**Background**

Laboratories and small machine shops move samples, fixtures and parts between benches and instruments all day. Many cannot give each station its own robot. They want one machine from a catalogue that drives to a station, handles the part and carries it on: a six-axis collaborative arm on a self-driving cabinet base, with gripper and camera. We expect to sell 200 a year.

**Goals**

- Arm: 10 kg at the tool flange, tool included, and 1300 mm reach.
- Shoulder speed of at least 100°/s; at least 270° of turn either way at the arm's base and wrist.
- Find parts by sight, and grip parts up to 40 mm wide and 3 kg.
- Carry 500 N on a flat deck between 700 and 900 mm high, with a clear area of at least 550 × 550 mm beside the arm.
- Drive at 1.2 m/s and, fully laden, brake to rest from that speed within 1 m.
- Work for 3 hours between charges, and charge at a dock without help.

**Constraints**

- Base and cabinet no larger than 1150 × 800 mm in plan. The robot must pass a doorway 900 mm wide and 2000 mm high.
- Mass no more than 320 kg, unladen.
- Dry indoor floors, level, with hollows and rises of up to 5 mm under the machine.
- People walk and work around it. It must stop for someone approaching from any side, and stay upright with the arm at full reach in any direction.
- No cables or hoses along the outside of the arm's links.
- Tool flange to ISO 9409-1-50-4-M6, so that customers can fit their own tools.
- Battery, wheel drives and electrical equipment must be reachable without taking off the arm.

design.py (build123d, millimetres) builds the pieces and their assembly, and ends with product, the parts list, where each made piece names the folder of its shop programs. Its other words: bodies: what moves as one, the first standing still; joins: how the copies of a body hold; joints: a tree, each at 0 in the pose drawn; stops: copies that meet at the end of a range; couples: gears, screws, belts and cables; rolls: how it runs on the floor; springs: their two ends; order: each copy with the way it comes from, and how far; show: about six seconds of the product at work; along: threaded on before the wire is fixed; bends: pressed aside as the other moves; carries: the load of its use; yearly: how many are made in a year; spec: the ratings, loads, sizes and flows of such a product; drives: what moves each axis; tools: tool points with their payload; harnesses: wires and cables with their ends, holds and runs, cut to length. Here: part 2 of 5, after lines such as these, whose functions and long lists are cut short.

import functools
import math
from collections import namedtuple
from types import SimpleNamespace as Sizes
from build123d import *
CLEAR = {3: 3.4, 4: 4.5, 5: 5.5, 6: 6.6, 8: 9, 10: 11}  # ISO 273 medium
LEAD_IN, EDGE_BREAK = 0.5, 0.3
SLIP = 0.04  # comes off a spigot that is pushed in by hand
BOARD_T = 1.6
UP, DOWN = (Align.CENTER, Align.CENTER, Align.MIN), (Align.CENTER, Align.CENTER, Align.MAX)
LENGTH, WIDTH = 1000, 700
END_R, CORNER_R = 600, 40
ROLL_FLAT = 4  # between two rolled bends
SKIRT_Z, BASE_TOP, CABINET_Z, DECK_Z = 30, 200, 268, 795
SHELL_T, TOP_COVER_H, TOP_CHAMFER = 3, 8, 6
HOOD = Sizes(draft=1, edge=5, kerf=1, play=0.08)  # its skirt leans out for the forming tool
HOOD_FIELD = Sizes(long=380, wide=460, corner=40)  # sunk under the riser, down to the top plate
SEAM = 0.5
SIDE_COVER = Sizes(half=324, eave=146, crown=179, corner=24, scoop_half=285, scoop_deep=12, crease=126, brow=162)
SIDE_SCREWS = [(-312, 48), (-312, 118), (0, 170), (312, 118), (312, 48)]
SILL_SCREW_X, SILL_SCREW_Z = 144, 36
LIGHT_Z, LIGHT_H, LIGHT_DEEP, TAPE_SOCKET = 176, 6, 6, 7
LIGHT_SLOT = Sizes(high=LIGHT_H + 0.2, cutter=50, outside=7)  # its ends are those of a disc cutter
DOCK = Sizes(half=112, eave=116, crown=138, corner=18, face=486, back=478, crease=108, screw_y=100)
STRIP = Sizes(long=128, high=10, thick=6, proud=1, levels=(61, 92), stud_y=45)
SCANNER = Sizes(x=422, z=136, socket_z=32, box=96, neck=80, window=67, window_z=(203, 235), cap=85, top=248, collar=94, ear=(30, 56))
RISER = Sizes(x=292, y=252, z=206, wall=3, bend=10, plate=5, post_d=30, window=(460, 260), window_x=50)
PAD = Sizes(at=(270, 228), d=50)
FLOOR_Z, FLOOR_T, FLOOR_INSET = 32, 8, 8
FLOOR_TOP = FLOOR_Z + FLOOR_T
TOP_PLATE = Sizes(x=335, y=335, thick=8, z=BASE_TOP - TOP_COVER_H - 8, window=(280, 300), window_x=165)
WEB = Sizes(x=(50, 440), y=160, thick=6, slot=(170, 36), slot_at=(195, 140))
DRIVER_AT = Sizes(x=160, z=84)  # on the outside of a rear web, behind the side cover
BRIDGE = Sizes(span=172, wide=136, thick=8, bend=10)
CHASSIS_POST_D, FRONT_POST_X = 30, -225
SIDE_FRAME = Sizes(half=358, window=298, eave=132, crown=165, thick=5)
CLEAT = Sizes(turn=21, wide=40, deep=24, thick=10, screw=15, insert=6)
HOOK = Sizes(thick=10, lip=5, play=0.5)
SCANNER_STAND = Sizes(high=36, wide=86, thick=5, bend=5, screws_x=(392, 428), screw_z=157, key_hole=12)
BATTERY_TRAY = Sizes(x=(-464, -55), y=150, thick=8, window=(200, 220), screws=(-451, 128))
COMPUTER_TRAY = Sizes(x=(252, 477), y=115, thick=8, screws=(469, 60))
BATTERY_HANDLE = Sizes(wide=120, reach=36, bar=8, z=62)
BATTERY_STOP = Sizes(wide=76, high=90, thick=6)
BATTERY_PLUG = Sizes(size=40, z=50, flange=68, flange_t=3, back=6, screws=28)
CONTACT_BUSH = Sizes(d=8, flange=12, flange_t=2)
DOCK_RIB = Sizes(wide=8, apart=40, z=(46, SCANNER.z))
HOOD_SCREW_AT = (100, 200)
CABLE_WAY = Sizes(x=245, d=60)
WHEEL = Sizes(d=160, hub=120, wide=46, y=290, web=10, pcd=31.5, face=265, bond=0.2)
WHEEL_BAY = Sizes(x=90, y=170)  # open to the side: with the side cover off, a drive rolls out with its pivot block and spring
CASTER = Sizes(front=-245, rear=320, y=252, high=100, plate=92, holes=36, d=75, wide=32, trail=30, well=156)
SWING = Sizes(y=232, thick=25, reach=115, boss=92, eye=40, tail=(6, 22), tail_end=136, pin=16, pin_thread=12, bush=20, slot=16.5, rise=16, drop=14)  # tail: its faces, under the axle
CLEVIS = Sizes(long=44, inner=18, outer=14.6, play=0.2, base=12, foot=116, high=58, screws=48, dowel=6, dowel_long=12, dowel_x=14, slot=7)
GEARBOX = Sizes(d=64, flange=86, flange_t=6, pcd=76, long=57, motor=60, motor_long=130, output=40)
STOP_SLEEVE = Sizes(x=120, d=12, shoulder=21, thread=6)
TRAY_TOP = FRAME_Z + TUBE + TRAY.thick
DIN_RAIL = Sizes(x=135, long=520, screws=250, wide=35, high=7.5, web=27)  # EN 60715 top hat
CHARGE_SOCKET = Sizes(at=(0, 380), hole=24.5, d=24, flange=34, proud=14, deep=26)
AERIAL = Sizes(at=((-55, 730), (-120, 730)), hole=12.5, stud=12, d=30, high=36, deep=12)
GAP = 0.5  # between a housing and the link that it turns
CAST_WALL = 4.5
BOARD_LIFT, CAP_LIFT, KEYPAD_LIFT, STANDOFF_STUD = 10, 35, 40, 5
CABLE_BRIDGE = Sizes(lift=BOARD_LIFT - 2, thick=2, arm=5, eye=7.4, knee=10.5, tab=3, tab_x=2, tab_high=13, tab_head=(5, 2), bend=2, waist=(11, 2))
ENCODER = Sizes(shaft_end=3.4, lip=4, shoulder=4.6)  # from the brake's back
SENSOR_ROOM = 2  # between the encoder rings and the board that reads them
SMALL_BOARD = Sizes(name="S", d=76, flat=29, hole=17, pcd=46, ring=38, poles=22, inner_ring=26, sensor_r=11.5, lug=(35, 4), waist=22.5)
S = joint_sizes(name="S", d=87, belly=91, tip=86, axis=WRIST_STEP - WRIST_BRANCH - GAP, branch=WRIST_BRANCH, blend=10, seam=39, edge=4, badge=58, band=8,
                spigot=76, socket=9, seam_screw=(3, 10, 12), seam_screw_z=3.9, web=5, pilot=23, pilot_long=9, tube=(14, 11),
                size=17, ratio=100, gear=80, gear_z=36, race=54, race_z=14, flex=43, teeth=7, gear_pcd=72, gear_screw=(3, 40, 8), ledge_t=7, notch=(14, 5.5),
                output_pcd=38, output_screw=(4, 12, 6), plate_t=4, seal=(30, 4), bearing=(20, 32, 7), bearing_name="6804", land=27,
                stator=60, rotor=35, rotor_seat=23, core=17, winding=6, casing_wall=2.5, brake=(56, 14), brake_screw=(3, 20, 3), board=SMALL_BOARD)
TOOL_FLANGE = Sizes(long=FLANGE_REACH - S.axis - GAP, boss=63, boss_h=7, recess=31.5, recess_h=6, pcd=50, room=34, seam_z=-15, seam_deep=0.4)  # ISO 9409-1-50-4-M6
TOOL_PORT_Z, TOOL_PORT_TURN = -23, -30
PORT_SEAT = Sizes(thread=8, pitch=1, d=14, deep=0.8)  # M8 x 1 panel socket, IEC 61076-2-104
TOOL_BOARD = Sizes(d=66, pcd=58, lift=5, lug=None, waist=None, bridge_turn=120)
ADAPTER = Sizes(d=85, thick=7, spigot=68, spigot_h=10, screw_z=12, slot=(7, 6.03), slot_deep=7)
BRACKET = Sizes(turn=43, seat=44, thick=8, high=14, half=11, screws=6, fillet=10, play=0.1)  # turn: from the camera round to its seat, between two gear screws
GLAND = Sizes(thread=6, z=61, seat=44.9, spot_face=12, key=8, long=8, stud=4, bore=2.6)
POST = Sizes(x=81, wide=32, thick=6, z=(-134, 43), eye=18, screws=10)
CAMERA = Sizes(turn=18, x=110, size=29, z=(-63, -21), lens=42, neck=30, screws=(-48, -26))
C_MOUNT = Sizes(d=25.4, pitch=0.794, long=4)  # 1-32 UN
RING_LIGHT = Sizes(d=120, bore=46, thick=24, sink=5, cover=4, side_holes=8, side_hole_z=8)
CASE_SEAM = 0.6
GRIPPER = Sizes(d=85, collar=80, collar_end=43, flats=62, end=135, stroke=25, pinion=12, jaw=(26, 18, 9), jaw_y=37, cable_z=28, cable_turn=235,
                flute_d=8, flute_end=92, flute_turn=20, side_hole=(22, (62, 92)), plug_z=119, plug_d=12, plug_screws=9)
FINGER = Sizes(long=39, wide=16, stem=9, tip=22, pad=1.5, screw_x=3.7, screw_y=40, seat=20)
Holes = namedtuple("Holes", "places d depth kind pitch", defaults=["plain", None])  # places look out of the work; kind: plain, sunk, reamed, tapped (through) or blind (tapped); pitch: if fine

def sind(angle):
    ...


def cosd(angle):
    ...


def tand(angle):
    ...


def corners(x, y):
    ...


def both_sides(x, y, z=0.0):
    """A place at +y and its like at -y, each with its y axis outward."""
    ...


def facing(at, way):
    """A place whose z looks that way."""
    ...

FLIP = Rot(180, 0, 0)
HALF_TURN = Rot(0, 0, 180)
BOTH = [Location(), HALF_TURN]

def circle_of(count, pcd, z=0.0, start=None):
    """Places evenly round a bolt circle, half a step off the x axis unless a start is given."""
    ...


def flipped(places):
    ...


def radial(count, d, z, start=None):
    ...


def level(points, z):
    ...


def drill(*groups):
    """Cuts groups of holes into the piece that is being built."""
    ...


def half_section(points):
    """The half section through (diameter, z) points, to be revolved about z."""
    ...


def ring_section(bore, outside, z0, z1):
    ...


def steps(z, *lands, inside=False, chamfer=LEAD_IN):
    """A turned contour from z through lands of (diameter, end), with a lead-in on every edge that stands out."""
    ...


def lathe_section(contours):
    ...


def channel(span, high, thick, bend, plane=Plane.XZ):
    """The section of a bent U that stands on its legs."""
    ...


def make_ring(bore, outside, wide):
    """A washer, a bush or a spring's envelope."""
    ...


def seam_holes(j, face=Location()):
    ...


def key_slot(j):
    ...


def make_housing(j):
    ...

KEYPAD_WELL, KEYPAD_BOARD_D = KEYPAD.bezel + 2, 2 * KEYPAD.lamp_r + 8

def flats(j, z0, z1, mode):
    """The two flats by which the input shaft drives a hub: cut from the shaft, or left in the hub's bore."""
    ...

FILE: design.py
def make_brake_disc(j):
    """It slides on the shaft's flats, and finds its own place between the brake's plates. The shaft swells over its bush by half of the play."""
    bore = j.ring_seat + 2 * SLIP
    with BuildPart() as disc:
        revolve(ring_section(bore, j.shaft_end + 6, j.brake_z + 1.5, j.brake_end), Axis.Z)
        revolve(ring_section(bore, j.board.pcd - 8, j.brake_z + 2.5, j.brake_z + 4.5), Axis.Z)
        flats(j, j.brake_z + 1.5, j.brake_end, Mode.ADD)
    return disc.part


def puller_threads(bore, z):
    return Holes(circle_of(2, bore + 5.5, z, 0), 2, z)


def make_motor_encoder_ring(j):
    """Pressed lightly on the input shaft, up to its lip; two threads take a puller. z runs from the brake's back."""
    with BuildPart() as ring:
        revolve(ring_section(j.tube[0] + 2, j.board.ring, 0.5, BOARD_LIFT - SENSOR_ROOM), Axis.Z)
        revolve(ring_section(0, j.shaft_end, 0, ENCODER.shaft_end), Axis.Z, mode=Mode.SUBTRACT)
        revolve(ring_section(0, j.board.inner_ring + 2, ENCODER.lip, BOARD_LIFT), Axis.Z, mode=Mode.SUBTRACT)
        flats(j, 0.5, ENCODER.shaft_end, Mode.ADD)
        drill(puller_threads(j.shaft_end, ENCODER.lip))
    return ring.part


def make_output_encoder_ring(j):
    """Pressed lightly on the cable tube's step, inside the motor's ring."""
    with BuildPart() as ring:
        revolve(ring_section(j.tube_end, j.board.inner_ring, ENCODER.shoulder, BOARD_LIFT - SENSOR_ROOM), Axis.Z)
        drill(puller_threads(j.tube_end, BOARD_LIFT - SENSOR_ROOM))
    return ring.part


def bridge_tabs(board):
    """The outer faces of the tabs, and the way that they look: beside the joint's axis, and over the branch if there is one."""
    return [(CABLE_BRIDGE.tab_x, 0, -1)] + ([(*board.lug, 1)] if board.lug else [])


def cable_bridge_outline(board):
    """What stays flat."""
    b = CABLE_BRIDGE
    with BuildSketch() as outline:
        for eye in circle_of(3, board.pcd, 0, 60)[::2]:
            SlotCenterPoint((eye.position + (b.knee, 0)) / 2, eye.position, b.arm)
            with Locations(eye):
                Circle(b.eye / 2)
                Circle(CLEAR[3] / 2, mode=Mode.SUBTRACT)
        for x, y, side in bridge_tabs(board):
            end = x - side * (b.thick + b.bend)
            with Locations(((b.knee + end) / 2, y)):
                Rectangle(abs(end - b.knee), b.tab)
        if board.waist:  # where the outer arm passes between two sockets
            with Locations((board.waist, board.lug[1])), GridLocations(0, 2 * b.waist[1], 1, 2):
                SlotOverall(*b.waist, mode=Mode.SUBTRACT)
    return outline.sketch


def make_cable_bridge(board):
    """Spans two standoffs over a board. The bus is tied to its bent tabs, so that it neither rubs on the tube nor twists at a plug."""
    b, outer = CABLE_BRIDGE, CABLE_BRIDGE.thick + CABLE_BRIDGE.bend
    with BuildPart() as bridge:
        extrude(cable_bridge_outline(board), b.thick)
        for x, y, side in bridge_tabs(board):
            with BuildSketch(Plane.XZ.offset(-y)):
                with Locations((x - side * outer, outer)):
                    Circle(outer)
                    Circle(b.bend, mode=Mode.SUBTRACT)
                    Rectangle(outer, outer, align=(Align.MIN if side > 0 else Align.MAX, Align.MAX), mode=Mode.INTERSECT)
            extrude(amount=b.tab / 2, both=True)
            with Locations((x - side * b.thick / 2, y, b.tab_high)):
                Box(b.thick, b.tab, b.tab_high - outer, align=DOWN)
                Box(b.thick, *b.tab_head, align=DOWN)
    return bridge.part


def make_round_board(d, pcd, hole=0, flat=None):
    with BuildPart() as board:
        with BuildSketch():
            Circle(d / 2)
            if flat:
                with Locations((flat + d / 2, 0)):
                    Rectangle(d, d, mode=Mode.SUBTRACT)
            if hole:
                Circle(hole / 2, mode=Mode.SUBTRACT)
            with Locations(*circle_of(3, pcd, 0, 60)):
                Circle(1.6, mode=Mode.SUBTRACT)
        extrude(amount=BOARD_T)
    return board.part


def make_drive_board(board):
    return make_round_board(board.d, board.pcd, board.hole, board.flat)


def make_keypad_board():
    return make_round_board(KEYPAD_BOARD_D, SMALL_BOARD.pcd)


def make_tool_board():
    return make_round_board(TOOL_BOARD.d, TOOL_BOARD.pcd)


# ================================================================ tool flange and adapter
def tool_flange_contours():
    t = TOOL_FLANGE
    return (steps(-t.long, (t.boss - SLIP, t.boss_h - t.long), (S.d, -S.band), (S.seat, 0), chamfer=0.3),
            steps(-t.long, (t.recess, t.recess_h - t.long), (0, -t.room), (S.throat, -S.socket), (S.spigot, 0), inside=True))


TOOL_FACE = Pos(0, 0, -TOOL_FLANGE.long) * FLIP
TOOL_BOLTS = circle_of(4, TOOL_FLANGE.pcd)
TOOL_DOWEL = Pos(TOOL_FLANGE.pcd / 2, 0, 0)  # an m6 pin, driven into the flange's H7 hole
TOOL_PORT = radial(1, S.d - 2 * PORT_SEAT.deep, TOOL_PORT_Z, TOOL_PORT_TURN)[0]
PORT_SPOT_FACE = Holes([TOOL_PORT * Pos(0, 0, PORT_SEAT.deep)], PORT_SEAT.d, PORT_SEAT.deep)
TOOL_FLANGE_HOLES = (Holes([TOOL_FACE * p for p in TOOL_BOLTS], 6, 9, "blind"), Holes([TOOL_FACE * TOOL_DOWEL], 6, 7, "reamed"),
                     Holes(circle_of(3, TOOL_BOARD.pcd, -TOOL_FLANGE.room, 60), 3, STANDOFF_STUD + 1, "blind"),
                     Holes([TOOL_PORT], PORT_SEAT.thread, (S.d - S.throat) / 2, "tapped", PORT_SEAT.pitch), seam_holes(S))


def make_tool_flange():
    with BuildPart() as flange:
        revolve(lathe_section(tool_flange_contours()), Axis.Z)
        revolve(ring_section(S.d - 2 * TOOL_FLANGE.seam_deep, S.d, TOOL_FLANGE.seam_z, TOOL_FLANGE.seam_z + CASE_SEAM), Axis.Z, mode=Mode.SUBTRACT)
        add(key_slot(S), mode=Mode.SUBTRACT)
        drill(PORT_SPOT_FACE, *TOOL_FLANGE_HOLES)
    return flange.part


def make_tool_port():
    with BuildPart() as port:
        Cylinder(4, 8, align=DOWN)
        with BuildSketch():
            RegularPolygon(5.5, 6, major_radius=False)
        extrude(amount=3)
        drill(Holes([Pos(0, 0, 3)], 5.5, 7))
    return port.part


ADAPTER_END = ADAPTER.thick + ADAPTER.spigot_h
ADAPTER_HOLES = Sizes(bolts=Holes(circle_of(4, TOOL_FLANGE.pcd, ADAPTER_END), CLEAR[6], ADAPTER_END), heads=Holes(circle_of(4, TOOL_FLANGE.pcd, ADAPTER_END), 11, 8.5),
                      collar=Holes(radial(4, ADAPTER.spigot, ADAPTER.screw_z, 0), 4, 8, "blind"))


def adapter_contours():
    rim = GAP - TOOL_FLANGE.boss_h
    return (steps(rim, (ADAPTER.d, ADAPTER.thick), (ADAPTER.spigot - SLIP, ADAPTER_END)),
            steps(rim, (TOOL_FLANGE.boss, 0), (0, ADAPTER_END), inside=True))


def make_adapter():
    """The flange's boss centres it; the dowel only clocks it, in a radial slot."""
    with BuildPart() as adapter:
        revolve(lathe_section(adapter_contours()), Axis.Z)
        with BuildSketch(Plane(TOOL_DOWEL)):
            SlotOverall(*ADAPTER.slot)
        extrude(amount=ADAPTER.slot_deep, mode=Mode.SUBTRACT)
        drill(*vars(ADAPTER_HOLES).values())
    return adapter.part


# ================================================================ camera
CAMERA_FRAME = Rot(0, 0, 180 + CAMERA.turn) * Pos(0, 0, -GAP) * TOOL_FACE  # on the last housing
BRACKET_Z = -TOOL_FLANGE.long - GAP - S.ledge_z - S.ledge_t / 2  # level with the housing's ledge, which takes the threads
BRACKET_SEAT = radial(1, 2 * BRACKET.seat, BRACKET_Z, BRACKET.turn)[0]
BRACKET_SCREWS = (-BRACKET.screws, BRACKET.screws)
BRACKET_HOLES = Sizes(foot=Holes([BRACKET_SEAT * Pos(0, y, BRACKET.thick) for y in BRACKET_SCREWS], CLEAR[4], BRACKET.thick),
                      post=Holes([facing((POST.x, y, BRACKET_Z), (1, 0, 0)) for y in BRACKET_SCREWS], 4, 8, "blind"))
GLAND_SEAT = radial(1, 2 * GLAND.seat, GLAND.z, 180)[0]
GLAND_SPOT_FACE = Holes([GLAND_SEAT * Pos(0, 0, 1)], GLAND.spot_face, 1)
END_HOUSING_HOLES = (Holes([CAMERA_FRAME * BRACKET_SEAT * Pos(0, y) for y in BRACKET_SCREWS], 4, BRACKET.seat - S.casing / 2 + 1, "tapped"), Holes([GLAND_SEAT], GLAND.thread, CAST_WALL, "tapped"))


def make_end_housing():
    """The wrist's casting once more, with a groove that seats the camera's bracket and a thread for its cable gland"""
    with BuildPart() as housing:
        add(make_housing(S))
        with Locations(CAMERA_FRAME * BRACKET_SEAT):
            Box(BRACKET.high + BRACKET.play, 4 * BRACKET.half, BRACKET.thick, align=UP, mode=Mode.SUBTRACT)
        drill(GLAND_SPOT_FACE, *END_HOUSING_HOLES)
    return housing.part


def bracket_outline(z=0.0):
    """A leg that lies along its seat on the housing, and a head square to the post."""
    b = BRACKET
    inner, outer = ((Rot(0, 0, b.turn) * Pos(face, b.half)).position for face in (b.seat, b.seat + b.thick))
    heel, knee = ((toe.X + (toe.Y - y) * tand(b.turn), y) for toe, y in ((inner, -b.half), (outer, b.half)))
    with BuildSketch(Plane.XY.offset(z)) as outline:
        Polygon((inner.X, inner.Y), heel, (POST.x, -b.half), (POST.x, b.half), knee, (outer.X, outer.Y), align=None)
        fillet(outline.vertices().sort_by_distance(knee)[0], b.fillet)
    return outline.sketch


def make_camera_bracket():
    with BuildPart() as bracket:
        extrude(bracket_outline(BRACKET_Z), BRACKET.high / 2, both=True)
        drill(*vars(BRACKET_HOLES).values())
    return bracket.part


def make_camera_gland():
    with BuildPart() as gland:
        with BuildSketch():
            RegularPolygon(GLAND.key / 2, 6, major_radius=False, rotation=30)
        extrude(amount=GLAND.long - 2)
        Cylinder(GLAND.key / 2 - 1, GLAND.long, align=UP)
        Cylinder(GLAND.thread / 2, GLAND.stud, align=DOWN)
        drill(Holes([Pos(0, 0, GLAND.long)], GLAND.bore, GLAND.long), Holes([Pos(0, 0, -GLAND.stud) * FLIP], GLAND.thread - 2, GLAND.stud + 2))
    return gland.part


POST_FACE = POST.x + POST.thick
POST_HOLES = (Holes([p * Pos(0, 0, POST.thick) for p in BRACKET_HOLES.post.places], 4, POST.thick, "sunk"),
              Holes([facing((POST.x, 0, z), (-1, 0, 0)) for z in CAMERA.screws], CLEAR[3], POST.thick),
              Holes(level([(POST_FACE - POST.thick / 2, y) for y in (-POST.screws, POST.screws)], POST.z[1]), 3, 7, "blind"))


def post_outline(plane=Plane.XY):
    with BuildSketch(plane) as outline:
        with Locations((0, sum(POST.z) / 2)):
            Rectangle(POST.wide, POST.z[1] - POST.z[0])
        fillet(outline.vertices().group_by(Axis.Y)[0], 10)
        with Locations((0, POST.z[0] + 15)):
            Circle(POST.eye / 2, mode=Mode.SUBTRACT)
    return outline.sketch


def make_camera_post():
    with BuildPart() as post:
        extrude(post_outline(Plane.YZ.offset(POST.x)), POST.thick)
        drill(*POST_HOLES)
    return post.part


CAMERA_THREADS = Holes([p * Pos(0, 0, -POST.thick) for p in POST_HOLES[1].places], 3, 8)
LENS_Z = CAMERA.z[1] + 8


def make_camera():
    """Body, mounting shoe and lens mount."""
    with BuildPart() as camera:
        with Locations((CAMERA.x, 0, CAMERA.z[0])):
            Box(CAMERA.size, CAMERA.size, CAMERA.z[1] - CAMERA.z[0], align=UP)
        chamfer(camera.edges().filter_by(Axis.Z), 1.5)
        with BuildSketch(Plane.YZ.offset(POST_FACE)):
            with Locations((0, sum(CAMERA.z) / 2)):
                Rectangle(22, CAMERA.z[1] - CAMERA.z[0] - 2)
        extrude(amount=CAMERA.x - POST_FACE)
        with Locations((CAMERA.x, 0, CAMERA.z[1])):
            Cylinder(CAMERA.neck / 2 - 1, LENS_Z - CAMERA.z[1], align=UP)
        drill(Holes([Pos(CAMERA.x, 0, LENS_Z)], C_MOUNT.d, C_MOUNT.long + 2), CAMERA_THREADS)
    return camera.part


def make_lens():
    c, end = CAMERA, POST.z[1]
    with BuildPart() as lens:
        rings = steps(LENS_Z - C_MOUNT.long, (C_MOUNT.d, LENS_Z), (c.neck - 2, -6), (c.lens, 2), (c.lens - 3, 18), (c.lens, 30), (c.lens - 2, end), chamfer=0.3)
        revolve(half_section([(0, rings[0][1]), *rings, (c.neck, end), (c.neck, end - 3), (0, end - 3)]), Axis.Z)
    return lens.part


def make_ring_light():
    with BuildPart() as light:
        with BuildSketch(Plane.XY.offset(POST.z[1])):
            with Locations((CAMERA.x, 0)):
                Circle(RING_LIGHT.d / 2)
                Circle(RING_LIGHT.bore / 2, mode=Mode.SUBTRACT)
        extrude(amount=RING_LIGHT.thick)
        chamfer(light.edges().filter_by(GeomType.CIRCLE), 1)
        with BuildSketch(Plane.XY.offset(POST.z[1] + RING_LIGHT.thick)):
            with Locations((CAMERA.x, 0)):
                Circle(RING_LIGHT.d / 2 - 4)
                Circle(RING_LIGHT.bore / 2 + 12, mode=Mode.SUBTRACT)
        extrude(amount=-2, mode=Mode.SUBTRACT)
        screws = [p * Pos(0, 0, RING_LIGHT.thick) for p in POST_HOLES[2].places]
        side_holes = [Pos(CAMERA.x, 0) * p for p in radial(RING_LIGHT.side_holes, RING_LIGHT.d, POST.z[1] + RING_LIGHT.side_hole_z)]
        drill(Holes(screws, CLEAR[3], RING_LIGHT.thick), Holes(screws, 6, RING_LIGHT.sink), Holes(side_holes, 3, 4))
        for z in (RING_LIGHT.cover - CASE_SEAM, RING_LIGHT.thick - RING_LIGHT.cover):
            with BuildSketch(Plane.XY.offset(POST.z[1] + z)):
                with Locations((CAMERA.x, 0)):
                    Circle(RING_LIGHT.d / 2 + 1)
                    Circle(RING_LIGHT.d / 2 - CASE_SEAM, mode=Mode.SUBTRACT)
            extrude(amount=CASE_SEAM, mode=Mode.SUBTRACT)
    return light.part


# ================================================================ gripper
RACK = Sizes(wide=4, high=6, y=(-4, 34), z=GRIPPER.end - 15)


def jaw_guide(play):
    """The T of the jaws' guide, across their travel."""
    with BuildSketch(Plane.XZ) as guide:
        with Locations((0, GRIPPER.end - 6.5)):
            Rectangle(22 + 2 * play, 5 + 2 * play)
        with Locations((0, GRIPPER.end - 2)):
            Rectangle(14 + 2 * play, 5)
    return guide.sketch


def make_gripper():
    g = GRIPPER
    with BuildPart() as case:
        revolve(half_section([(0, ADAPTER_END + 0.5), (ADAPTER.spigot, ADAPTER_END + 0.5), (ADAPTER.spigot, ADAPTER.thick),
                              *steps(ADAPTER.thick, (g.collar, g.collar_end), (g.d, g.end), chamfer=1), (0, g.end)]), Axis.Z)
        with Locations(*circle_of(2, g.flats + 20, g.collar_end + 8, 0)):
            Box(20, g.d, g.end, align=UP, mode=Mode.SUBTRACT)
        extrude(jaw_guide(0.05), g.d, both=True, mode=Mode.SUBTRACT)
        with BuildSketch(Plane.XY.offset(RACK.z - 0.2)):
            Circle(g.pinion / 2 + 0.2)
            with Locations(*[turn * Pos((g.pinion + RACK.wide) / 2, (sum(RACK.y) - g.stroke) / 2) for turn in BOTH]):
                Rectangle(RACK.wide + 0.4, RACK.y[1] - RACK.y[0] + g.stroke)
        extrude(amount=RACK.high + 0.2, mode=Mode.SUBTRACT)
        drill(Holes([Pos(0, 0, RACK.z)], 6.04, 12), Holes(radial(4, g.collar, ADAPTER.screw_z, 0), 4, (g.collar - ADAPTER.spigot) / 2 + 0.5, "sunk"),
              Holes(radial(2, g.d, g.plug_z, 90), g.plug_d, 1.5),
              Holes([p * Pos(0, y) for p in radial(2, g.d, g.plug_z, 90) for y in (-g.plug_screws, g.plug_screws)], 3, 3),
              Holes([turn * facing((g.flats / 2, side * g.side_hole[0], z), (1, 0, 0)) for turn in BOTH for side in (-1, 1) for z in g.side_hole[1]], 5, 6),
              Holes([p * FLIP for side in (-1, 1) for p in circle_of(2, g.collar + g.flute_d + 0.4, g.collar_end, 90 + side * g.flute_turn)], g.flute_d, g.flute_end - g.collar_end))
        with Locations(*radial(1, g.collar - 2, g.cable_z, g.cable_turn)):
            Cylinder(4, 3, align=UP)
    return case.part


def make_gripper_pinion():
    with BuildPart() as pinion:
        revolve(half_section([(0, RACK.z - 12), (6, RACK.z - 12), (6, RACK.z), (GRIPPER.pinion - 0.1, RACK.z), (GRIPPER.pinion - 0.1, RACK.z + RACK.high - 0.3), (0, RACK.z + RACK.high - 0.3)]), Axis.Z)
    return pinion.part


JAW_FACE = GRIPPER.end + GRIPPER.jaw[2]
JAW_THREADS = Holes(level([(x, FINGER.screw_y) for x in (-FINGER.screw_x, FINGER.screw_x)], JAW_FACE), 3, 7)


def make_jaw():
    wide, long, high = GRIPPER.jaw
    with BuildPart() as jaw:
        extrude(jaw_guide(0).moved(Pos(0, GRIPPER.jaw_y)), long / 2, both=True)
        with Locations((0, GRIPPER.jaw_y, JAW_FACE)):
            Box(wide, long, high - 0.3, align=DOWN)
        with Locations(((GRIPPER.pinion + RACK.wide) / 2, sum(RACK.y) / 2, RACK.z)):
            Box(RACK.wide, RACK.y[1] - RACK.y[0], RACK.high, align=UP)
        drill(JAW_THREADS)
    return jaw.part


FINGER_HOLES = Holes([p * FLIP for p in JAW_THREADS.places], CLEAR[3], FINGER.long)
FINGER_HEADS = Holes([p * Pos(0, 0, FINGER.long) for p in JAW_THREADS.places], 6, FINGER.long - FINGER.seat)


def finger_outline(plane=Plane.XY):
    grip, back, tip = GRIPPER.stroke + FINGER.pad, FINGER.screw_y + FINGER.stem / 2, JAW_FACE + FINGER.long
    with BuildSketch(plane) as outline:
        Polygon((back - FINGER.stem, JAW_FACE), (back, JAW_FACE), (back, tip), (grip, tip), (grip, tip - FINGER.tip), (back - FINGER.stem, tip - FINGER.tip), align=None)
        fillet(outline.vertices().sort_by_distance((back - FINGER.stem, tip - FINGER.tip))[0], 3.5)
    return outline.sketch


def make_finger():
    with BuildPart() as finger:
        extrude(finger_outline(Plane.YZ), FINGER.wide / 2, both=True)
        drill(FINGER_HOLES, FINGER_HEADS)
    return finger.part


def make_finger_pad():
    with BuildPart() as pad:
        with BuildSketch():
            RectangleRounded(FINGER.wide, FINGER.tip, 1)
        extrude(amount=FINGER.pad)
    return pad.part


# ================================================================ the plan that base and cabinet share
END_TURN = math.degrees(math.asin((WIDTH / 2 - CORNER_R) / math.hypot(END_R - CORNER_R, ROLL_FLAT)) - math.atan2(ROLL_FLAT, END_R - CORNER_R))  # half of an end's arc
CORNER_X = LENGTH / 2 - END_R + (END_R - CORNER_R) * cosd(END_TURN) - ROLL_FLAT * sind(END_TURN)


def plan(inset=0.0, z=0.0):
    """Flat sides, round corners and bowed ends."""
    end_r, corner_r = END_R - inset, CORNER_R - inset
    bow = Vector(LENGTH / 2 - END_R + end_r * cosd(END_TURN), end_r * sind(END_TURN))
    flat = bow + Vector(-sind(END_TURN), cosd(END_TURN)) * ROLL_FLAT
    side = Vector(CORNER_X, WIDTH / 2 - inset)
    with BuildSketch(Plane.XY.offset(z)) as outline:
        with BuildLine():
            Line(bow, flat)
            RadiusArc(flat, side, -corner_r)
            mirror(about=Plane.XZ)
            ThreePointArc((bow.X, -bow.Y), (LENGTH / 2 - inset, 0), bow)
            mirror(about=Plane.YZ)
            for y in (side.Y, -side.Y):
                Line((-CORNER_X, y), (CORNER_X, y))
        make_face()
    return outline.sketch


def end_band(outer, inner, from_x, z):
    """The strip between two insets of the plan, round the +x end."""
    with BuildSketch(Plane.XY.offset(z)) as band:
        add(plan(outer))
        add(plan(inner), mode=Mode.SUBTRACT)
        with Locations((from_x - LENGTH / 2, 0)):
            Rectangle(LENGTH, 2 * WIDTH, mode=Mode.SUBTRACT)
    return band.sketch


def arch(a, plane, grown=0.0, bottom=SKIRT_Z):
    """Upright sides under a shallow bow: the outline of a side cover or of the charging panel."""
    half, eave = a.half + grown, a.eave + grown
    with BuildSketch(plane) as outline:
        with BuildLine():
            Polyline((-half, eave), (-half, bottom), (half, bottom), (half, eave))
            ThreePointArc((half, eave), (0, a.crown + grown), (-half, eave))
        make_face()
        fillet(outline.vertices().group_by(Axis.Y)[-1], a.corner + grown)
    return outline.sketch


# ================================================================ base: covers
SHELL_TOP = BASE_TOP - TOP_COVER_H
SCOOP_R = (SIDE_COVER.scoop_half**2 + SIDE_COVER.scoop_deep**2) / (2 * SIDE_COVER.scoop_deep)
SCOOP_Y = SIDE_COVER.scoop_deep - SCOOP_R - WIDTH / 2


def hood_flare(z):
    return (BASE_TOP - z) * tand(HOOD.draft)


@functools.cache
def hood_body(inset=0.0, rim=SKIRT_Z):
    """All that lies inside the hood's face, or inside its back. The hood is formed in one, and parted into the top cover and the two end shells."""
    top, mitre, sunk = BASE_TOP - inset, inset * tand(22.5), TOP_COVER_H - SHELL_T - HOOD.play
    with BuildPart() as body:
        extrude(plan(inset - hood_flare(rim), rim), top - rim, taper=HOOD.draft)
        chamfer(body.edges().group_by(Axis.Z)[-1], TOP_CHAMFER - inset + mitre)
        with BuildSketch(Plane.XY.offset(top)):
            RectangleRounded(HOOD_FIELD.long + 2 * mitre, HOOD_FIELD.wide + 2 * mitre, HOOD_FIELD.corner + mitre)
        extrude(amount=-sunk, taper=45, mode=Mode.SUBTRACT)
        level_edges = body.edges().filter_by(lambda edge: abs((edge @ 0).Z - (edge @ 1).Z) < 1e-4).group_by(Axis.Z, tol_digits=2)
        fillet([edge for edges in level_edges[1:] for edge in edges], HOOD.edge - inset)
    return body.part


def make_rear_shell():
    with BuildPart() as shell:
        add(hood_body())
        add(hood_body(SHELL_T), mode=Mode.SUBTRACT)
        split(bisect_by=Plane.XY.offset(SHELL_TOP - HOOD.kerf), keep=Keep.BOTTOM)
        split(bisect_by=Plane.YZ.offset(HOOD.kerf / 2), keep=Keep.TOP)
        extrude(arch(SIDE_COVER, Plane.XZ, SEAM, 0), WIDTH, both=True, mode=Mode.SUBTRACT)
    return shell.part


LIGHT_SLOT_X = CORNER_X + math.sqrt(LIGHT_SLOT.cutter**2 / 4 - (LIGHT_SLOT.outside + SHELL_T)**2)


def make_front_shell():
    """The light guide lies in a slot round its bow."""
    with BuildPart() as shell:
        add(make_rear_shell())
        extrude(arch(DOCK, Plane.YZ, SEAM, 0), LENGTH, mode=Mode.SUBTRACT)
        with BuildSketch(Plane.XY.offset(LIGHT_Z)):
            add(end_band(-1, SHELL_T + 1, CORNER_X + SHELL_T, 0))
            with Locations((LIGHT_SLOT_X, 0)), GridLocations(0, WIDTH + 2 * LIGHT_SLOT.outside, 1, 2):
                Circle(LIGHT_SLOT.cutter / 2)
        extrude(amount=LIGHT_SLOT.high, mode=Mode.SUBTRACT)
    return shell.part


CLEATS = [Pos(LENGTH / 2 - END_R, 0, FLOOR_TOP) * Rot(0, 0, turn) * Pos(END_R - SHELL_T - CLEAT.screw, 0) for turn in (-CLEAT.turn, CLEAT.turn)]
CLEAT_HOLE = Holes([Pos(0, 0, CLEAT.thick)], CLEAT.insert, CLEAT.thick)


def make_shell_cleat():
    """Cemented inside an end shell, and screwed from under the floor"""
    with BuildPart() as cleat:
        with BuildSketch():
            with Locations((CLEAT.screw, 0)):
                RectangleRounded(2 * CLEAT.deep, CLEAT.wide, 4)
            with Locations((CLEAT.screw + SHELL_T - END_R, 0)):
                Circle(END_R - SHELL_T + hood_flare(FLOOR_TOP + CLEAT.thick), mode=Mode.INTERSECT)
        extrude(amount=CLEAT.thick)
        drill(CLEAT_HOLE)
    return cleat.part


def make_shell_hook():
    """Cemented to the tip of an end shell; it slides along the side frame's top edge"""
    throat, top = SIDE_FRAME.thick + HOOK.play, SHELL_TOP - HOOD.kerf - TOP_PLATE.z
    low, high = ((HOOD.play - hood_flare(TOP_PLATE.z + z), z) for z in (HOOK.play, top))
    with BuildPart() as hook:
        with BuildSketch():
            Polygon(low, (throat, HOOK.play), (throat, -HOOK.lip), (throat + HOOK.lip, -HOOK.lip), (throat + HOOK.lip, top), high, align=None)
        extrude(amount=HOOK.thick / 2, both=True)
    return hook.part


def make_insert():
    with BuildPart() as insert:
        revolve(ring_section(5, CLEAT.insert, -CLEAT.thick, 0), Axis.Z)
    return insert.part


def make_light_guide():
    with BuildPart() as guide:
        extrude(end_band(0, LIGHT_DEEP, CORNER_X + SEAM, 0), LIGHT_H)
    return guide.part


def make_led_tape():
    with BuildPart() as tape:
        extrude(end_band(LIGHT_DEEP, LIGHT_DEEP + 2, CORNER_X + 5, 0.5), LIGHT_H - 1)
        with Locations((LENGTH / 2 - LIGHT_DEEP - 1, 0, 0.5)):
            Box(TAPE_SOCKET, 8, LIGHT_H - 1, align=(Align.MAX, Align.CENTER, Align.MIN))
    return tape.part


HOOD_HOLES = Holes(level(corners(*HOOD_SCREW_AT), SHELL_TOP + HOOD.play + SHELL_T), CLEAR[5], SHELL_T)
TOP_COVER_BORES = [(corners(*PAD.at), PAD.d + 2), ([(-SCANNER.x, 0), (SCANNER.x, 0)], SCANNER.cap + 2), ([(CABLE_WAY.x, 0)], CABLE_WAY.d)]


def make_top_cover():
    with BuildPart() as cover:
        add(hood_body())
        add(hood_body(SHELL_T), mode=Mode.SUBTRACT)
        split(bisect_by=Plane.XY.offset(SHELL_TOP), keep=Keep.TOP)
        drill(HOOD_HOLES, *[Holes(level(points, BASE_TOP), d, TOP_COVER_H) for points, d in TOP_COVER_BORES])
    return cover.part


def make_scanner_collar():
    return make_ring(SCANNER.cap + 1, SCANNER.collar, SHELL_T)


def scoop(deeper=0.0):
    """The hollow of the -y side cover: an upright cylinder, whose brow leans out to the face."""
    c, rise = SIDE_COVER, 1.2 * (SIDE_COVER.brow - SIDE_COVER.crease)
    with BuildPart() as hollow:
        with BuildSketch(Plane.XY.offset(c.crease)) as lens:
            with Locations((0, SCOOP_Y + deeper)):
                Circle(SCOOP_R)
            with Locations((0, -WIDTH / 2)):
                Rectangle(4 * c.half, 4 * c.scoop_deep, mode=Mode.INTERSECT)
        extrude(amount=-c.crease)
        lean = Vector(0, -1.2 * c.scoop_deep, rise)
        extrude(lens.sketch, lean.length, dir=lean.normalized())
    return hollow.part


def on_scoop(x, z, deeper=0.0):
    """A place on the scoop's face, looking out of it."""
    rise = math.sqrt(SCOOP_R**2 - x**2)
    return facing((x, SCOOP_Y + rise, z), (-x, -rise, 0)) * Pos(0, 0, -deeper)


SIDE_COVER_SCREWS = [facing((x, -WIDTH / 2, z), (0, -1, 0)) for x, z in SIDE_SCREWS] + [on_scoop(x, SILL_SCREW_Z, -0.05) for x in (-SILL_SCREW_X, SILL_SCREW_X)]


def behind_side_cover(outline, deeper):
    """All that lies behind the cover's face, or behind its back."""
    with BuildPart() as block:
        extrude(outline.moved(Pos(0, deeper - WIDTH / 2)), 2 * SIDE_COVER.scoop_deep, dir=(0, 1, 0))
        add(scoop(deeper), mode=Mode.SUBTRACT)
    return block.part

def make_side_cover():
    with BuildPart() as cover:
        add(behind_side_cover(arch(SIDE_COVER, Plane.XZ), 0))
        add(behind_side_cover(arch(SIDE_COVER, Plane.XZ, 5, SKIRT_Z - 5), SHELL_T), mode=Mode.SUBTRACT)
        drill(Holes([p * Pos(0, 0, 1) for p in SIDE_COVER_SCREWS], CLEAR[5], SHELL_T + 2))
    return cover.part


STRIP_BACK = DOCK.face + STRIP.proud - STRIP.thick
DOCK_SCREWS = [facing((DOCK.face, y, SILL_SCREW_Z), (1, 0, 0)) for y in (-DOCK.screw_y, DOCK.screw_y)]
STRIP_SCREWS = [facing((DOCK.back, y, z), (-1, 0, 0)) for z in STRIP.levels for y in (-STRIP.stud_y, STRIP.stud_y)]


def make_charging_panel():
    """A flat face for the contacts, under a brow that runs out into the shell. Two ribs pass the dock's push to the scanner stand."""
    with BuildPart() as panel:
        extrude(arch(DOCK, Plane.YZ.offset(DOCK.back)), LENGTH / 2 - DOCK.back + 1)
        extrude(plan(), BASE_TOP, mode=Mode.INTERSECT)
        with BuildSketch(Plane.XZ):
            Polygon((DOCK.face, 0), (LENGTH / 2 + 1, 0), (LENGTH / 2 + 1, DOCK.crown + 1), (DOCK.face, DOCK.crease), align=None)
        extrude(amount=DOCK.half - 2, both=True, mode=Mode.SUBTRACT)
        with BuildSketch(Plane.YZ.offset(STRIP_BACK)):
            with Locations(*[(0, z) for z in STRIP.levels]):
                SlotOverall(STRIP.long + 0.6, STRIP.high + 0.6)
        extrude(amount=STRIP.thick, mode=Mode.SUBTRACT)
        with BuildSketch(Plane.YZ.offset(DOCK.back)):
            with Locations((0, sum(DOCK_RIB.z) / 2)):
                with GridLocations(DOCK_RIB.apart, 0, 2, 1):
                    Rectangle(DOCK_RIB.wide, DOCK_RIB.z[1] - DOCK_RIB.z[0])
        extrude(amount=SCANNER.x + SCANNER_STAND.wide / 2 - DOCK.back)
        drill(Holes(DOCK_SCREWS, 4, DOCK.face - DOCK.back, "sunk"), Holes(STRIP_SCREWS, CONTACT_BUSH.d + 0.4, STRIP_BACK - DOCK.back))
    return panel.part


def contact_bush_contour():
    return steps(DOCK.back - STRIP_BACK, (CONTACT_BUSH.d, 0), (CONTACT_BUSH.flange, CONTACT_BUSH.flange_t), chamfer=0.3)[:-2] + [(CONTACT_BUSH.flange, CONTACT_BUSH.flange_t)]


def make_contact_bush():
    """Reaches through the panel, so that the screw clamps lug, bush and strip metal to metal"""
    outside = contact_bush_contour()
    with BuildPart() as bush:
        revolve(half_section([*outside, (CLEAR[4], outside[-1][1]), (CLEAR[4], outside[0][1])]), Axis.Z)
    return bush.part


STRIP_HOLES = Holes(level([(-STRIP.stud_y, 0), (STRIP.stud_y, 0)], STRIP.thick), 4, STRIP.thick, "tapped")


def make_charging_strip():
    with BuildPart() as strip:
        with BuildSketch():
            SlotOverall(STRIP.long, STRIP.high)
        extrude(amount=STRIP.thick)
        drill(STRIP_HOLES)
    return strip.part


# ================================================================ electric units
def unit(bought, grams, at, size, screw, ports, finish="dark grey paint"):
    """A cased unit. screw: the thread of its four feet, or 0 on the top-hat rail; ports: name -> (plug, x, y) on its lid."""
    return Sizes(bought=bought, grams=grams, at=Pos(*at), size=size, screw=screw, ports=ports, finish=finish)


def on_rail(y):
    return DIN_RAIL.x, y, TRAY_TOP + DIN_RAIL.high


UNIT_FOOT, UNIT_EAR, SOCKET_H = 2, 7, 3
SOCKET = {"RJ45": (17, 16), "Mini-Fit 2x1": (9, 13), "Mini-Fit 2x2": (13, 13), "Micro-Fit 2x1": (7, 10), "Micro-Fit 2x2": (10, 10), "Micro-Fit 2x3": (13, 10), "Micro-Fit 2x4": (16, 10),
          "XT60": (19, 12), "SMA": (11, 11), "ferrule": (22, 10)}
DRIVER_PORTS = {"supply": ("Mini-Fit 2x1", 27, 0), "bus": ("Micro-Fit 2x3", 48, 0), "motor": ("Mini-Fit 2x2", 6, 0), "feedback": ("Micro-Fit 2x3", -15, 0)}
UNITS = {
    "Battery": unit("lithium battery 48 V 50 Ah in a flat metal case with handle, protection board on CAN with on/off input, thermistor, 35 A fuse and two fused 15 A charge ports "
                    "behind ideal diodes, which wake it", 18000, (-250, 0, FLOOR_TOP + BATTERY_TRAY.thick), (350, 290, 78), 6, {}, "#27364a paint"),
    "Wheel driver": unit("servo driver 48 V 15 A, CANopen, with 24 V logic and brake supply, two-channel safe stop input (SS1), brake output and chopper", 450,
                         (DRIVER_AT.x, 0, DRIVER_AT.z), (120, 80, 35), 4, DRIVER_PORTS),
    "Navigation computer": unit("navigation controller 24 V 30 W with inertial sensor, safety outputs and current-limited 24 V outputs", 1400, (315, 0, FLOOR_TOP + COMPUTER_TRAY.thick), (90, 230, 45), 4, {
        "front scanner": ("Micro-Fit 2x4", -25, 100), "lights": ("Micro-Fit 2x1", -25, -100), "rear scanner": ("Micro-Fit 2x4", 20, -95), "left drive": ("Micro-Fit 2x3", -25, -70),
        "right drive": ("Micro-Fit 2x3", -25, 70), "supply": ("Micro-Fit 2x1", -25, 40), "net": ("RJ45", -25, -40), "safety": ("Micro-Fit 2x4", -25, 14), "release": ("Micro-Fit 2x1", -25, -12),
        "battery": ("Micro-Fit 2x2", 20, 27)}),
    "Arm controller": unit("arm controller 30-60 V DC 20 A with 24 V logic supply, safeguard and stop inputs, brake release feed, electronic fuse, braking resistors and fan",
                           8500, (-112, 0, TRAY_TOP), (345, 345, 145), 4, {
        "supply": ("XT60", 150, -40), "arm": ("Mini-Fit 2x2", 150, 0), "net": ("RJ45", 0, -150), "logic": ("Micro-Fit 2x1", 150, 110), "safety": ("Micro-Fit 2x2", 150, 150),
        "release": ("Micro-Fit 2x1", 150, 60)}, "light grey paint"),
    "Router": unit("wireless router 24 V 6 W with two aerial sockets", 350, (-110, -235, TRAY_TOP), (180, 90, 35), 4, {
        "supply": ("Micro-Fit 2x1", 70, -25), "base": ("RJ45", 50, 10), "arm": ("RJ45", 0, 0), "vision": ("RJ45", -50, 0), "aerial 1": ("SMA", 25, 33), "aerial 2": ("SMA", 75, 33)}),
    "Vision computer": unit("fanless vision computer 24 V 25 W, with a single-pair Ethernet camera port that gives 24 V 0.5 A, fused", 1000, (-110, 235, TRAY_TOP), (180, 90, 50), 4, {
        "supply": ("Micro-Fit 2x1", 70, 0), "camera": ("Micro-Fit 2x2", 20, 0), "net": ("RJ45", -50, 0)}),
    "Breaker": unit("two-pole DC circuit breaker and isolator 32 A", 250, on_rail(-220), (84, 36, 66), 0, {
        "in": ("ferrule", 28, 0), "out": ("ferrule", -28, 0), "tap": ("ferrule", 0, 0)}, "light grey plastic"),
    "Contactor": unit("DC contactor 48 V 50 A with mirror contact, coil 24 V with suppressor diode", 480, on_rail(-140), (84, 45, 66), 0, {
        "a": ("ferrule", -28, 0), "b": ("ferrule", 28, 0), "coil": ("Micro-Fit 2x2", 0, 0)}, "dark grey plastic"),
    "Inrush limiter": unit("DC inrush limiter 48 V 40 A, 10 ohm pre-charge resistor with bypass", 220, on_rail(-62), (84, 40, 58), 0, {
        "in": ("ferrule", -28, 0), "out": ("ferrule", 0, 0)}, "light grey plastic"),
    "Drive fuse block": unit("fused distribution block 48 V: 20 A and 2 x 10 A", 200, on_rail(0), (84, 64, 50), 0, {
        "in": ("ferrule", -28, -18), "arm": ("XT60", -28, 18), "left": ("Mini-Fit 2x1", 28, -16), "right": ("Mini-Fit 2x1", 28, 16)}, "light grey plastic"),
    "Converter": unit("DC-DC converter 48 V to 24 V 240 W, input fuse 7.5 A", 700, on_rail(62), (100, 40, 90), 0, {"in": ("ferrule", 0, 0), "out": ("Mini-Fit 2x1", -32, 0)}, "aluminium"),
    "Logic fuse block": unit("fused distribution block 24 V: 5 A and 6 x 3 A", 200, on_rail(138), (84, 80, 50), 0, {
        "in": ("Mini-Fit 2x1", -32, -25), "arm": ("Micro-Fit 2x1", -32, 28), "router": ("Micro-Fit 2x1", -32, 3), "fan 1": ("Micro-Fit 2x1", 0, -25), "fan 2": ("Micro-Fit 2x1", 0, 0),
        "relay": ("Micro-Fit 2x1", 0, 28), "vision": ("Micro-Fit 2x1", -16, 28), "base": ("Micro-Fit 2x1", 30, -25)}, "light grey plastic"),
    "Safety relay": unit("configurable two-channel safety relay 24 V: two stop inputs and side-field inputs with restart interlock and manual reset, end-field input, delayed outputs, contactor monitoring",
                         300, on_rail(212), (100, 45, 80), 0, {
        "supply": ("Micro-Fit 2x1", 0, 10), "coil 1": ("Micro-Fit 2x2", -38, -10), "coil 2": ("Micro-Fit 2x2", -18, -10), "stop": ("Micro-Fit 2x2", 38, 11), "front stop": ("Micro-Fit 2x2", 18, 11),
        "reset": ("Micro-Fit 2x1", 38, -11), "scanners": ("Micro-Fit 2x4", 18, -11), "arm": ("Micro-Fit 2x2", -38, 11)}, "yellow plastic"),
}
TRAY_UNITS = ["Arm controller", "Router", "Vision computer"]
UNIT_TWINS = {"Wheel driver": [Rot(90 * side, 0, 0) * Pos(0, 0, WEB.y + WEB.thick) for side in (1, -1)], "Contactor": [Pos(0, 28 * side) for side in (-1, 1)]}
BATTERY_END = UNITS["Battery"].size[0] / 2
BATTERY_SOCKETS = {"power": Plane.YZ.offset(BATTERY_END).location * Pos(0, BATTERY_PLUG.z), "charge": HALF_TURN * Plane.YZ.offset(BATTERY_END).location * Pos(78, 30)}


def unit_places(name):
    return [UNITS[name].at * twin for twin in UNIT_TWINS.get(name, [Location()])]


def unit_feet(name):
    long, wide, _ = UNITS[name].size
    return level(corners(long / 2 + UNIT_EAR, wide / 2 - 45 if wide > 150 else wide / 2 - 12), 0)


def feet_of(*names):
    return [place * foot for name in names for place in unit_places(name) for foot in unit_feet(name)]


def make_unit(name):
    u = UNITS[name]
    long, wide, high = u.size
    with BuildPart() as case:
        with BuildSketch():
            RectangleRounded(long, wide, 3)
        extrude(amount=high)
        if u.screw:
            Box(long + 4 * UNIT_EAR, wide - 8, UNIT_FOOT, align=UP)
            drill(Holes(flipped(unit_feet(name)), CLEAR[u.screw], UNIT_FOOT))
        else:
            with BuildSketch(Plane.XZ):
                x = DIN_RAIL.wide / 2
                Polygon((x, 0), (x, -1), (x - 0.6, -1), (x + 0.4, -4), (x + 1.6, -4), (x + 1.6, 0), align=None)
                mirror(about=Plane.YZ)
            extrude(amount=wide / 2, both=True)
            with Locations(*[(way * (x + gap), 0) for way in (-1, 1) for gap in (-0.5, 2.1)]):
                Box(1, wide, 12, align=UP, mode=Mode.SUBTRACT)
        for plug, x, y in u.ports.values():
            with BuildSketch(Plane.XY.offset(high)):
                with Locations((x, y)):
                    Rectangle(*SOCKET[plug])
                    Rectangle(SOCKET[plug][0] - 2, SOCKET[plug][1] - 2, mode=Mode.SUBTRACT)
            extrude(amount=SOCKET_H)
        if name == "Battery":
            with Locations(BATTERY_SOCKETS["power"]):
                Box(BATTERY_PLUG.size, BATTERY_PLUG.size, SOCKET_H, align=UP)
            with Locations(BATTERY_SOCKETS["charge"]):
                Box(*SOCKET["XT60"], SOCKET_H, align=UP)
            h = BATTERY_HANDLE
            with BuildSketch(Plane.XY.offset(h.z)):
                with Locations((-long / 2, 0)):
                    RectangleRounded(2 * h.reach, h.wide, 2 * h.bar)
                    RectangleRounded(2 * (h.reach - h.bar), h.wide - 2 * h.bar, h.bar, mode=Mode.SUBTRACT)
            extrude(amount=h.bar)
    return case.part


# The battery's stop and plug: z runs rearward from the face that the tray meets, y up from the plug's middle.
BATTERY_DOCK = Plane.YZ.offset(BATTERY_TRAY.x[1]).location * Pos(0, FLOOR_TOP + BATTERY_TRAY.thick + BATTERY_PLUG.z)
BATTERY_STOP_HOLES = Holes(level([(-BATTERY_PLUG.screws, 0), (BATTERY_PLUG.screws, 0)], BATTERY_STOP.thick), 4, BATTERY_STOP.thick, "tapped")


def make_battery_stop():
    with BuildPart() as stop:
        with BuildSketch():
            with Locations((0, -BATTERY_TRAY.thick - BATTERY_PLUG.z)):
                Rectangle(BATTERY_STOP.wide, BATTERY_STOP.high, align=(Align.CENTER, Align.MIN))
            RectangleRounded(BATTERY_PLUG.size + 1, BATTERY_PLUG.size + 1, 3, mode=Mode.SUBTRACT)
        extrude(amount=BATTERY_STOP.thick)
        drill(BATTERY_STOP_HOLES)
    return stop.part


def make_battery_plug():
    """The pack mates with it as its tray reaches the stop."""
    p, socket = BATTERY_PLUG, UNITS["Battery"].at * BATTERY_SOCKETS["power"] * Pos(0, 0, SOCKET_H)
    with BuildPart() as body:
        with BuildSketch(Plane.XY.offset(BATTERY_STOP.thick + p.back)):
            RectangleRounded(p.size, p.size, 3)
        extrude(amount=socket.position.X - BATTERY_TRAY.x[1] - BATTERY_STOP.thick - p.back)
        chamfer(body.edges().group_by(Axis.Z)[0], 2)
        with BuildSketch(Plane.XY.offset(BATTERY_STOP.thick)):
            RectangleRounded(p.flange, p.size, 3)
        extrude(amount=p.flange_t)
        drill(Holes(flipped(BATTERY_STOP_HOLES.places), CLEAR[4], p.flange_t))
    return body.part


RAIL_SCREWS = [(0, -DIN_RAIL.screws), (0, DIN_RAIL.screws)]


def make_din_rail():
    r = DIN_RAIL
    with BuildPart() as rail:
        with BuildSketch(Plane.XZ):
            Rectangle(r.web, r.high, align=(Align.CENTER, Align.MIN))
            with Locations((0, r.high - 0.5)):
                Rectangle(r.wide, 1)
            with Locations((0, 1)):
                Rectangle(r.web - 2, r.high, align=(Align.CENTER, Align.MIN), mode=Mode.SUBTRACT)
        extrude(amount=r.long / 2, both=True)
        drill(Holes(level(RAIL_SCREWS, 1), CLEAR[4], 1))
    return rail.part


def make_button(head, proud):
    """A 22 mm panel button with its contact block; the panel's face is z = 0."""
    with BuildPart() as button:
        revolve(half_section([(0, -40), (20, -40), (20, -14), (22, -14), (22, 0), (29, 0), (29, 2), (20, 3), (20, proud / 2), (head, proud / 2 + 0.5), (head, proud - 2), (head - 6, proud), (0, proud)]), Axis.Z)
    return button.part


def make_charge_socket():
    """A round panel socket with its cap on."""
    c = CHARGE_SOCKET
    with BuildPart() as socket:
        revolve(half_section([(0, -c.deep), *steps(-c.deep, (c.d, 0), (c.flange, 3), (c.d, 5), (c.d + 5, c.proud)), (0, c.proud)]), Axis.Z)
    return socket.part


def make_aerial():
    a = AERIAL
    with BuildPart() as aerial:
        Cone(a.d / 2, a.d / 2 - 3, a.high, align=UP)
        fillet(aerial.edges().sort_by(Axis.Z)[-1], 5)
        Cylinder(a.stud / 2, a.deep, align=DOWN)
    return aerial.part


SCANNER_FEET = corners(*SCANNER.ear)


def make_scanner():
    s, (sill, lintel) = SCANNER, (z - SCANNER.z for z in SCANNER.window_z)
    with BuildPart() as scanner:
        with BuildSketch():
            RectangleRounded(s.box, s.box, 14)
        extrude(amount=SHELL_TOP - s.z - 2)
        Box(2 * s.ear[0] + 12, 2 * s.ear[1] + 12, UNIT_FOOT, align=UP)
        revolve(half_section([(0, 1), (s.neck, 1), (s.neck, sill), (40, sill), (40, lintel), (s.cap, lintel), (s.cap, lintel + 7), (s.cap - 12, s.top - s.z), (0, s.top - s.z)]), Axis.Z)
        drill(Holes(level(SCANNER_FEET, UNIT_FOOT), CLEAR[4], UNIT_FOOT))
    return scanner.part


def make_scanner_window():
    s, (sill, lintel) = SCANNER, (z - SCANNER.z for z in SCANNER.window_z)
    with BuildPart() as window:
        revolve(half_section([(s.window - 2, sill), (s.window + 2, sill), (s.window - 2, lintel), (s.window - 6, lintel)]), Axis.Z)
    return window.part


# ================================================================ base: chassis
AXLE_Z = WHEEL.d / 2
SWING_MID = SWING.y + SWING.thick / 2
CLEVIS_SCREWS = [(0, -CLEVIS.screws), (0, CLEVIS.screws)]
CLEVIS_DOWELS = [(CLEVIS.dowel_x, -CLEVIS.screws), (-CLEVIS.dowel_x, CLEVIS.screws)]
CLEVIS_AT = both_sides(-SWING.reach, SWING_MID, FLOOR_TOP)
SLEEVE_AT = both_sides(STOP_SLEEVE.x, SWING_MID, FLOOR_TOP)
CASTER_AT = [(x, side * CASTER.y) for x in (CASTER.front, CASTER.rear) for side in (1, -1)]
BATTERY_TRAY_SCREWS = [(BATTERY_TRAY.screws[0], side * BATTERY_TRAY.screws[1]) for side in (-1, 1)]
COMPUTER_TRAY_SCREWS = [(COMPUTER_TRAY.screws[0], side * COMPUTER_TRAY.screws[1]) for side in (-1, 1)]
PIVOT_DOWEL_HOLES = Holes([c * p for c in CLEVIS_AT for p in level(CLEVIS_DOWELS, 0)], CLEVIS.dowel - 0.02, FLOOR_T, "reamed")
SLEEVE_SCREW_HOLES = Holes([p * Pos(0, 0, -FLOOR_T) * FLIP for p in SLEEVE_AT], STOP_SLEEVE.thread, FLOOR_T, "sunk")
FLOOR_HOLES = (Holes([c * p for c in CLEVIS_AT for p in level(CLEVIS_SCREWS, 0)] + level(BATTERY_TRAY_SCREWS, FLOOR_TOP), 8, FLOOR_T, "tapped"), PIVOT_DOWEL_HOLES, SLEEVE_SCREW_HOLES,
               Holes(level(COMPUTER_TRAY_SCREWS, FLOOR_TOP), 5, FLOOR_T, "tapped"), Holes([turn * p for turn in BOTH for p in CLEATS], CLEAR[6], FLOOR_T),
               Holes([turn * on_scoop(x, SILL_SCREW_Z, SHELL_T) for turn in BOTH for x in (-SILL_SCREW_X, SILL_SCREW_X)], 5, 9, "blind"),
               Holes([HALF_TURN * p * Pos(0, 0, DOCK.back - DOCK.face) for p in DOCK_SCREWS], 4, 10, "blind"))


def floor_outline(z=0.0):
    with BuildSketch(Plane.XY.offset(z)) as outline:
        add(plan(FLOOR_INSET))
        Rectangle(2 * DOCK.back, WIDTH, mode=Mode.INTERSECT)
        with Locations(*[turn * Pos(0, SCOOP_Y + SHELL_T) for turn in BOTH]):
            Circle(SCOOP_R, mode=Mode.SUBTRACT)
        with Locations(*[turn * Pos(0, WIDTH / 2) for turn in BOTH]):
            RectangleRounded(2 * WHEEL_BAY.x, WIDTH - 2 * WHEEL_BAY.y, 8, mode=Mode.SUBTRACT)
        with Locations(*CASTER_AT):
            Circle(CASTER.well / 2, mode=Mode.SUBTRACT)
    return outline.sketch


def make_chassis_floor():
    with BuildPart() as floor:
        extrude(floor_outline(FLOOR_Z), FLOOR_T)
        drill(*FLOOR_HOLES)
    return floor.part


BATTERY_HOLES = Holes(feet_of("Battery"), 6, BATTERY_TRAY.thick, "tapped")


def make_battery_tray():
    """With the front shell and the charging panel unplugged and off, it is drawn out under the scanner by the pack's handle."""
    t = BATTERY_TRAY
    with BuildPart() as tray:
        with BuildSketch(Plane.XY.offset(FLOOR_TOP)):
            with Locations((sum(t.x) / 2, 0)):
                RectangleRounded(t.x[1] - t.x[0], 2 * t.y, 8)
            with Locations((UNITS["Battery"].at.position.X, 0)):
                RectangleRounded(*t.window, 20, mode=Mode.SUBTRACT)
            with Locations(*BATTERY_TRAY_SCREWS):
                Circle(CLEAR[8] / 2, mode=Mode.SUBTRACT)
        extrude(amount=t.thick)
        drill(BATTERY_HOLES)
    return tray.part


COMPUTER_HOLES = (Holes(feet_of("Navigation computer"), 4, COMPUTER_TRAY.thick, "tapped"), Holes(level(COMPUTER_TRAY_SCREWS, FLOOR_TOP + COMPUTER_TRAY.thick), CLEAR[5], COMPUTER_TRAY.thick))


def make_computer_tray():
    """With the rear shell off, it is drawn out under the rear scanner."""
    t = COMPUTER_TRAY
    with BuildPart() as tray:
        with BuildSketch(Plane.XY.offset(FLOOR_TOP)):
            with Locations((sum(t.x) / 2, 0)):
                RectangleRounded(t.x[1] - t.x[0], 2 * t.y, 8)
        extrude(amount=t.thick)
        drill(*COMPUTER_HOLES)
    return tray.part


# A web's x runs outward from the axle, and its y up; all four are drilled alike.
WEB_HOLES = (Holes([Pos(DRIVER_AT.x, DRIVER_AT.z, WEB.thick / 2) * p for p in unit_feet("Wheel driver")], 4, WEB.thick, "tapped"),
             Holes(level([(x, SCANNER_STAND.screw_z) for x in SCANNER_STAND.screws_x], WEB.thick / 2), CLEAR[5], WEB.thick))


def make_web():
    with BuildPart() as web:
        with BuildSketch():
            with Locations((WEB.x[0], FLOOR_TOP)):
                Rectangle(WEB.x[1] - WEB.x[0], TOP_PLATE.z - FLOOR_TOP, align=Align.MIN)
            with Locations(WEB.slot_at):
                SlotOverall(*WEB.slot, mode=Mode.SUBTRACT)
        extrude(amount=WEB.thick / 2, both=True)
        drill(*WEB_HOLES)
    return web.part


BRIDGE_HIGH = CASTER.high + BRIDGE.thick - FLOOR_TOP
BRIDGE_Y = WEB.y + WEB.thick + BRIDGE.wide / 2
CASTER_SCREWS = corners(CASTER.holes, CASTER.holes)
BRIDGE_HOLES = Holes([Pos(x, y + CASTER.y - BRIDGE_Y, BRIDGE_HIGH) for x, y in CASTER_SCREWS], 8, BRIDGE.thick, "tapped")


def make_caster_bridge():
    with BuildPart() as bridge:
        extrude(channel(BRIDGE.span, BRIDGE_HIGH, BRIDGE.thick, BRIDGE.bend), BRIDGE.wide / 2, both=True)
        drill(BRIDGE_HOLES)
    return bridge.part


STAND_TOP = SCANNER.z - SCANNER_STAND.thick + SCANNER_STAND.high
STAND_FACE = SCANNER_STAND.high - SCANNER_STAND.thick
STAND_HOLES = Sizes(
    scanner=Holes(flipped(level([(y, x) for x, y in SCANNER_FEET], STAND_FACE)), 4, SCANNER_STAND.thick, "tapped"),
    webs=Holes([facing((side * WEB.y, SCANNER.x - x, STAND_TOP - SCANNER_STAND.screw_z), (side, 0, 0)) for side in (-1, 1) for x in SCANNER_STAND.screws_x], 5, SCANNER_STAND.thick, "tapped"),
    keys=Holes(flipped(level([(y, x + SCANNER.x) for x, y in BATTERY_TRAY_SCREWS], STAND_FACE)), SCANNER_STAND.key_hole, SCANNER_STAND.thick))


def make_scanner_stand():
    """A shelf between the webs, over the way out of battery or computer. Its z runs down from the edge of its flanges, and its y toward the axle."""
    s = SCANNER_STAND
    with BuildPart() as stand:
        extrude(channel(2 * WEB.y, s.high, s.thick, s.bend), s.wide / 2, both=True)
        drill(*vars(STAND_HOLES).values())
    return stand.part


POSTS = {"Chassis post": Sizes(d=CHASSIS_POST_D, high=TOP_PLATE.z - CASTER.high - BRIDGE.thick, thread=8, deep=16, kind="blind", bevel=LEAD_IN),
         "Riser pad": Sizes(d=PAD.d, high=RISER.z - SHELL_TOP, thread=10, deep=RISER.z - SHELL_TOP, kind="tapped", bevel=3),  # its weld is dressed flush
         "Riser post": Sizes(d=RISER.post_d, high=CABINET_Z - RISER.z - RISER.plate, thread=10, deep=20, kind="blind", bevel=LEAD_IN)}


def post_contours(p):
    return [(p.d - 2 * p.bevel, 0), (p.d, p.bevel), *steps(0, (p.d, p.high))[2:]], steps(0, (0, p.high), inside=True)


def post_thread(p):
    return Holes([Pos(0, 0, p.high)], p.thread, p.deep, p.kind)


def make_post(p):
    with BuildPart() as post:
        revolve(lathe_section(post_contours(p)), Axis.Z)
        drill(post_thread(p))
    return post.part


SIDE_FRAME_HOLES = Holes(level(SIDE_SCREWS, SIDE_FRAME.thick), 5, SIDE_FRAME.thick, "tapped")


def make_side_frame():
    window = Sizes(half=SIDE_FRAME.window, eave=SIDE_FRAME.eave, crown=SIDE_FRAME.crown, corner=8)
    with BuildPart() as frame:
        with BuildSketch():
            with Locations((0, FLOOR_Z)):
                Rectangle(2 * SIDE_FRAME.half, TOP_PLATE.z - FLOOR_Z, align=(Align.CENTER, Align.MIN))
            add(arch(window, Plane.XY), mode=Mode.SUBTRACT)
        extrude(amount=SIDE_FRAME.thick)
        drill(SIDE_FRAME_HOLES)
    return frame.part


CHASSIS_POSTS = [(x, side * CASTER.y) for x in (FRONT_POST_X, CASTER.rear) for side in (1, -1)]
TOP_PLATE_HOLES = (Holes(level(CHASSIS_POSTS, TOP_PLATE.thick), 8, TOP_PLATE.thick, "sunk"), Holes(level(corners(*HOOD_SCREW_AT), TOP_PLATE.thick), 5, TOP_PLATE.thick, "tapped"))


def make_top_plate():
    t = TOP_PLATE
    with BuildPart() as plate:
        with BuildSketch():
            RectangleRounded(2 * t.x, 2 * t.y, 30)
            with GridLocations(2 * t.window_x, 0, 2, 1):
                RectangleRounded(*t.window, 20, mode=Mode.SUBTRACT)
            with Locations(*corners(*PAD.at)):
                Circle(CLEAR[10] / 2, mode=Mode.SUBTRACT)
        extrude(amount=t.thick)
        drill(*TOP_PLATE_HOLES)
    return plate.part


def make_riser_plate():
    r = RISER
    with BuildPart() as plate:
        with BuildSketch():
            RectangleRounded(2 * (r.x - r.wall), 2 * (r.y - r.wall), r.bend)
            with Locations((r.window_x, 0)):
                RectangleRounded(*r.window, 20, mode=Mode.SUBTRACT)
            with Locations(*corners(*PAD.at)):
                Circle(CLEAR[10] / 2, mode=Mode.SUBTRACT)
        extrude(amount=r.plate)
    return plate.part


def make_riser_wall():
    with BuildPart() as wall:
        extrude(channel(2 * RISER.x, RISER.y, RISER.wall, RISER.bend), (CABINET_Z - RISER.z) / 2, both=True)
    return wall.part


# ================================================================ base: running gear; z runs outward along the axle from the swing arm's inner face, y down
SWING_HOLES = Sizes(screws=Holes(circle_of(4, GEARBOX.pcd, SWING.thick, 0), 5, SWING.thick, "tapped"), bush=Holes([Pos(-SWING.reach, 0, SWING.thick)], SWING.bush, SWING.thick, "reamed"),
                    sleeve=Holes([facing((STOP_SLEEVE.x, SWING.tail[1], SWING.thick / 2), (0, 1, 0))], SWING.slot, SWING.tail[1] - SWING.tail[0]))


def swing_arm_outline():
    """The drive wheel behind the pivot, and a tail under the spring."""
    s = SWING
    with BuildSketch() as outline:
        Circle(s.boss / 2)
        SlotCenterPoint((-s.reach / 2, 0), (0, 0), s.eye)
        with Locations((0, s.tail[0])):
            Rectangle(s.tail_end, s.tail[1] - s.tail[0], align=Align.MIN)
        fillet([v for v in outline.vertices() if abs(v.X) < s.boss / 2 and abs(v.Y) > 1], 12)
    return outline.sketch


def make_swing_arm():
    with BuildPart() as arm:
        extrude(swing_arm_outline(), SWING.thick)
        revolve(half_section([(0, 0), *steps(0, (GEARBOX.d, SWING.thick), inside=True), (0, SWING.thick)]), Axis.Z, mode=Mode.SUBTRACT)
        drill(*vars(SWING_HOLES).values())
    return arm.part


CLEVIS_GAP = SWING.thick / 2 + CLEVIS.play
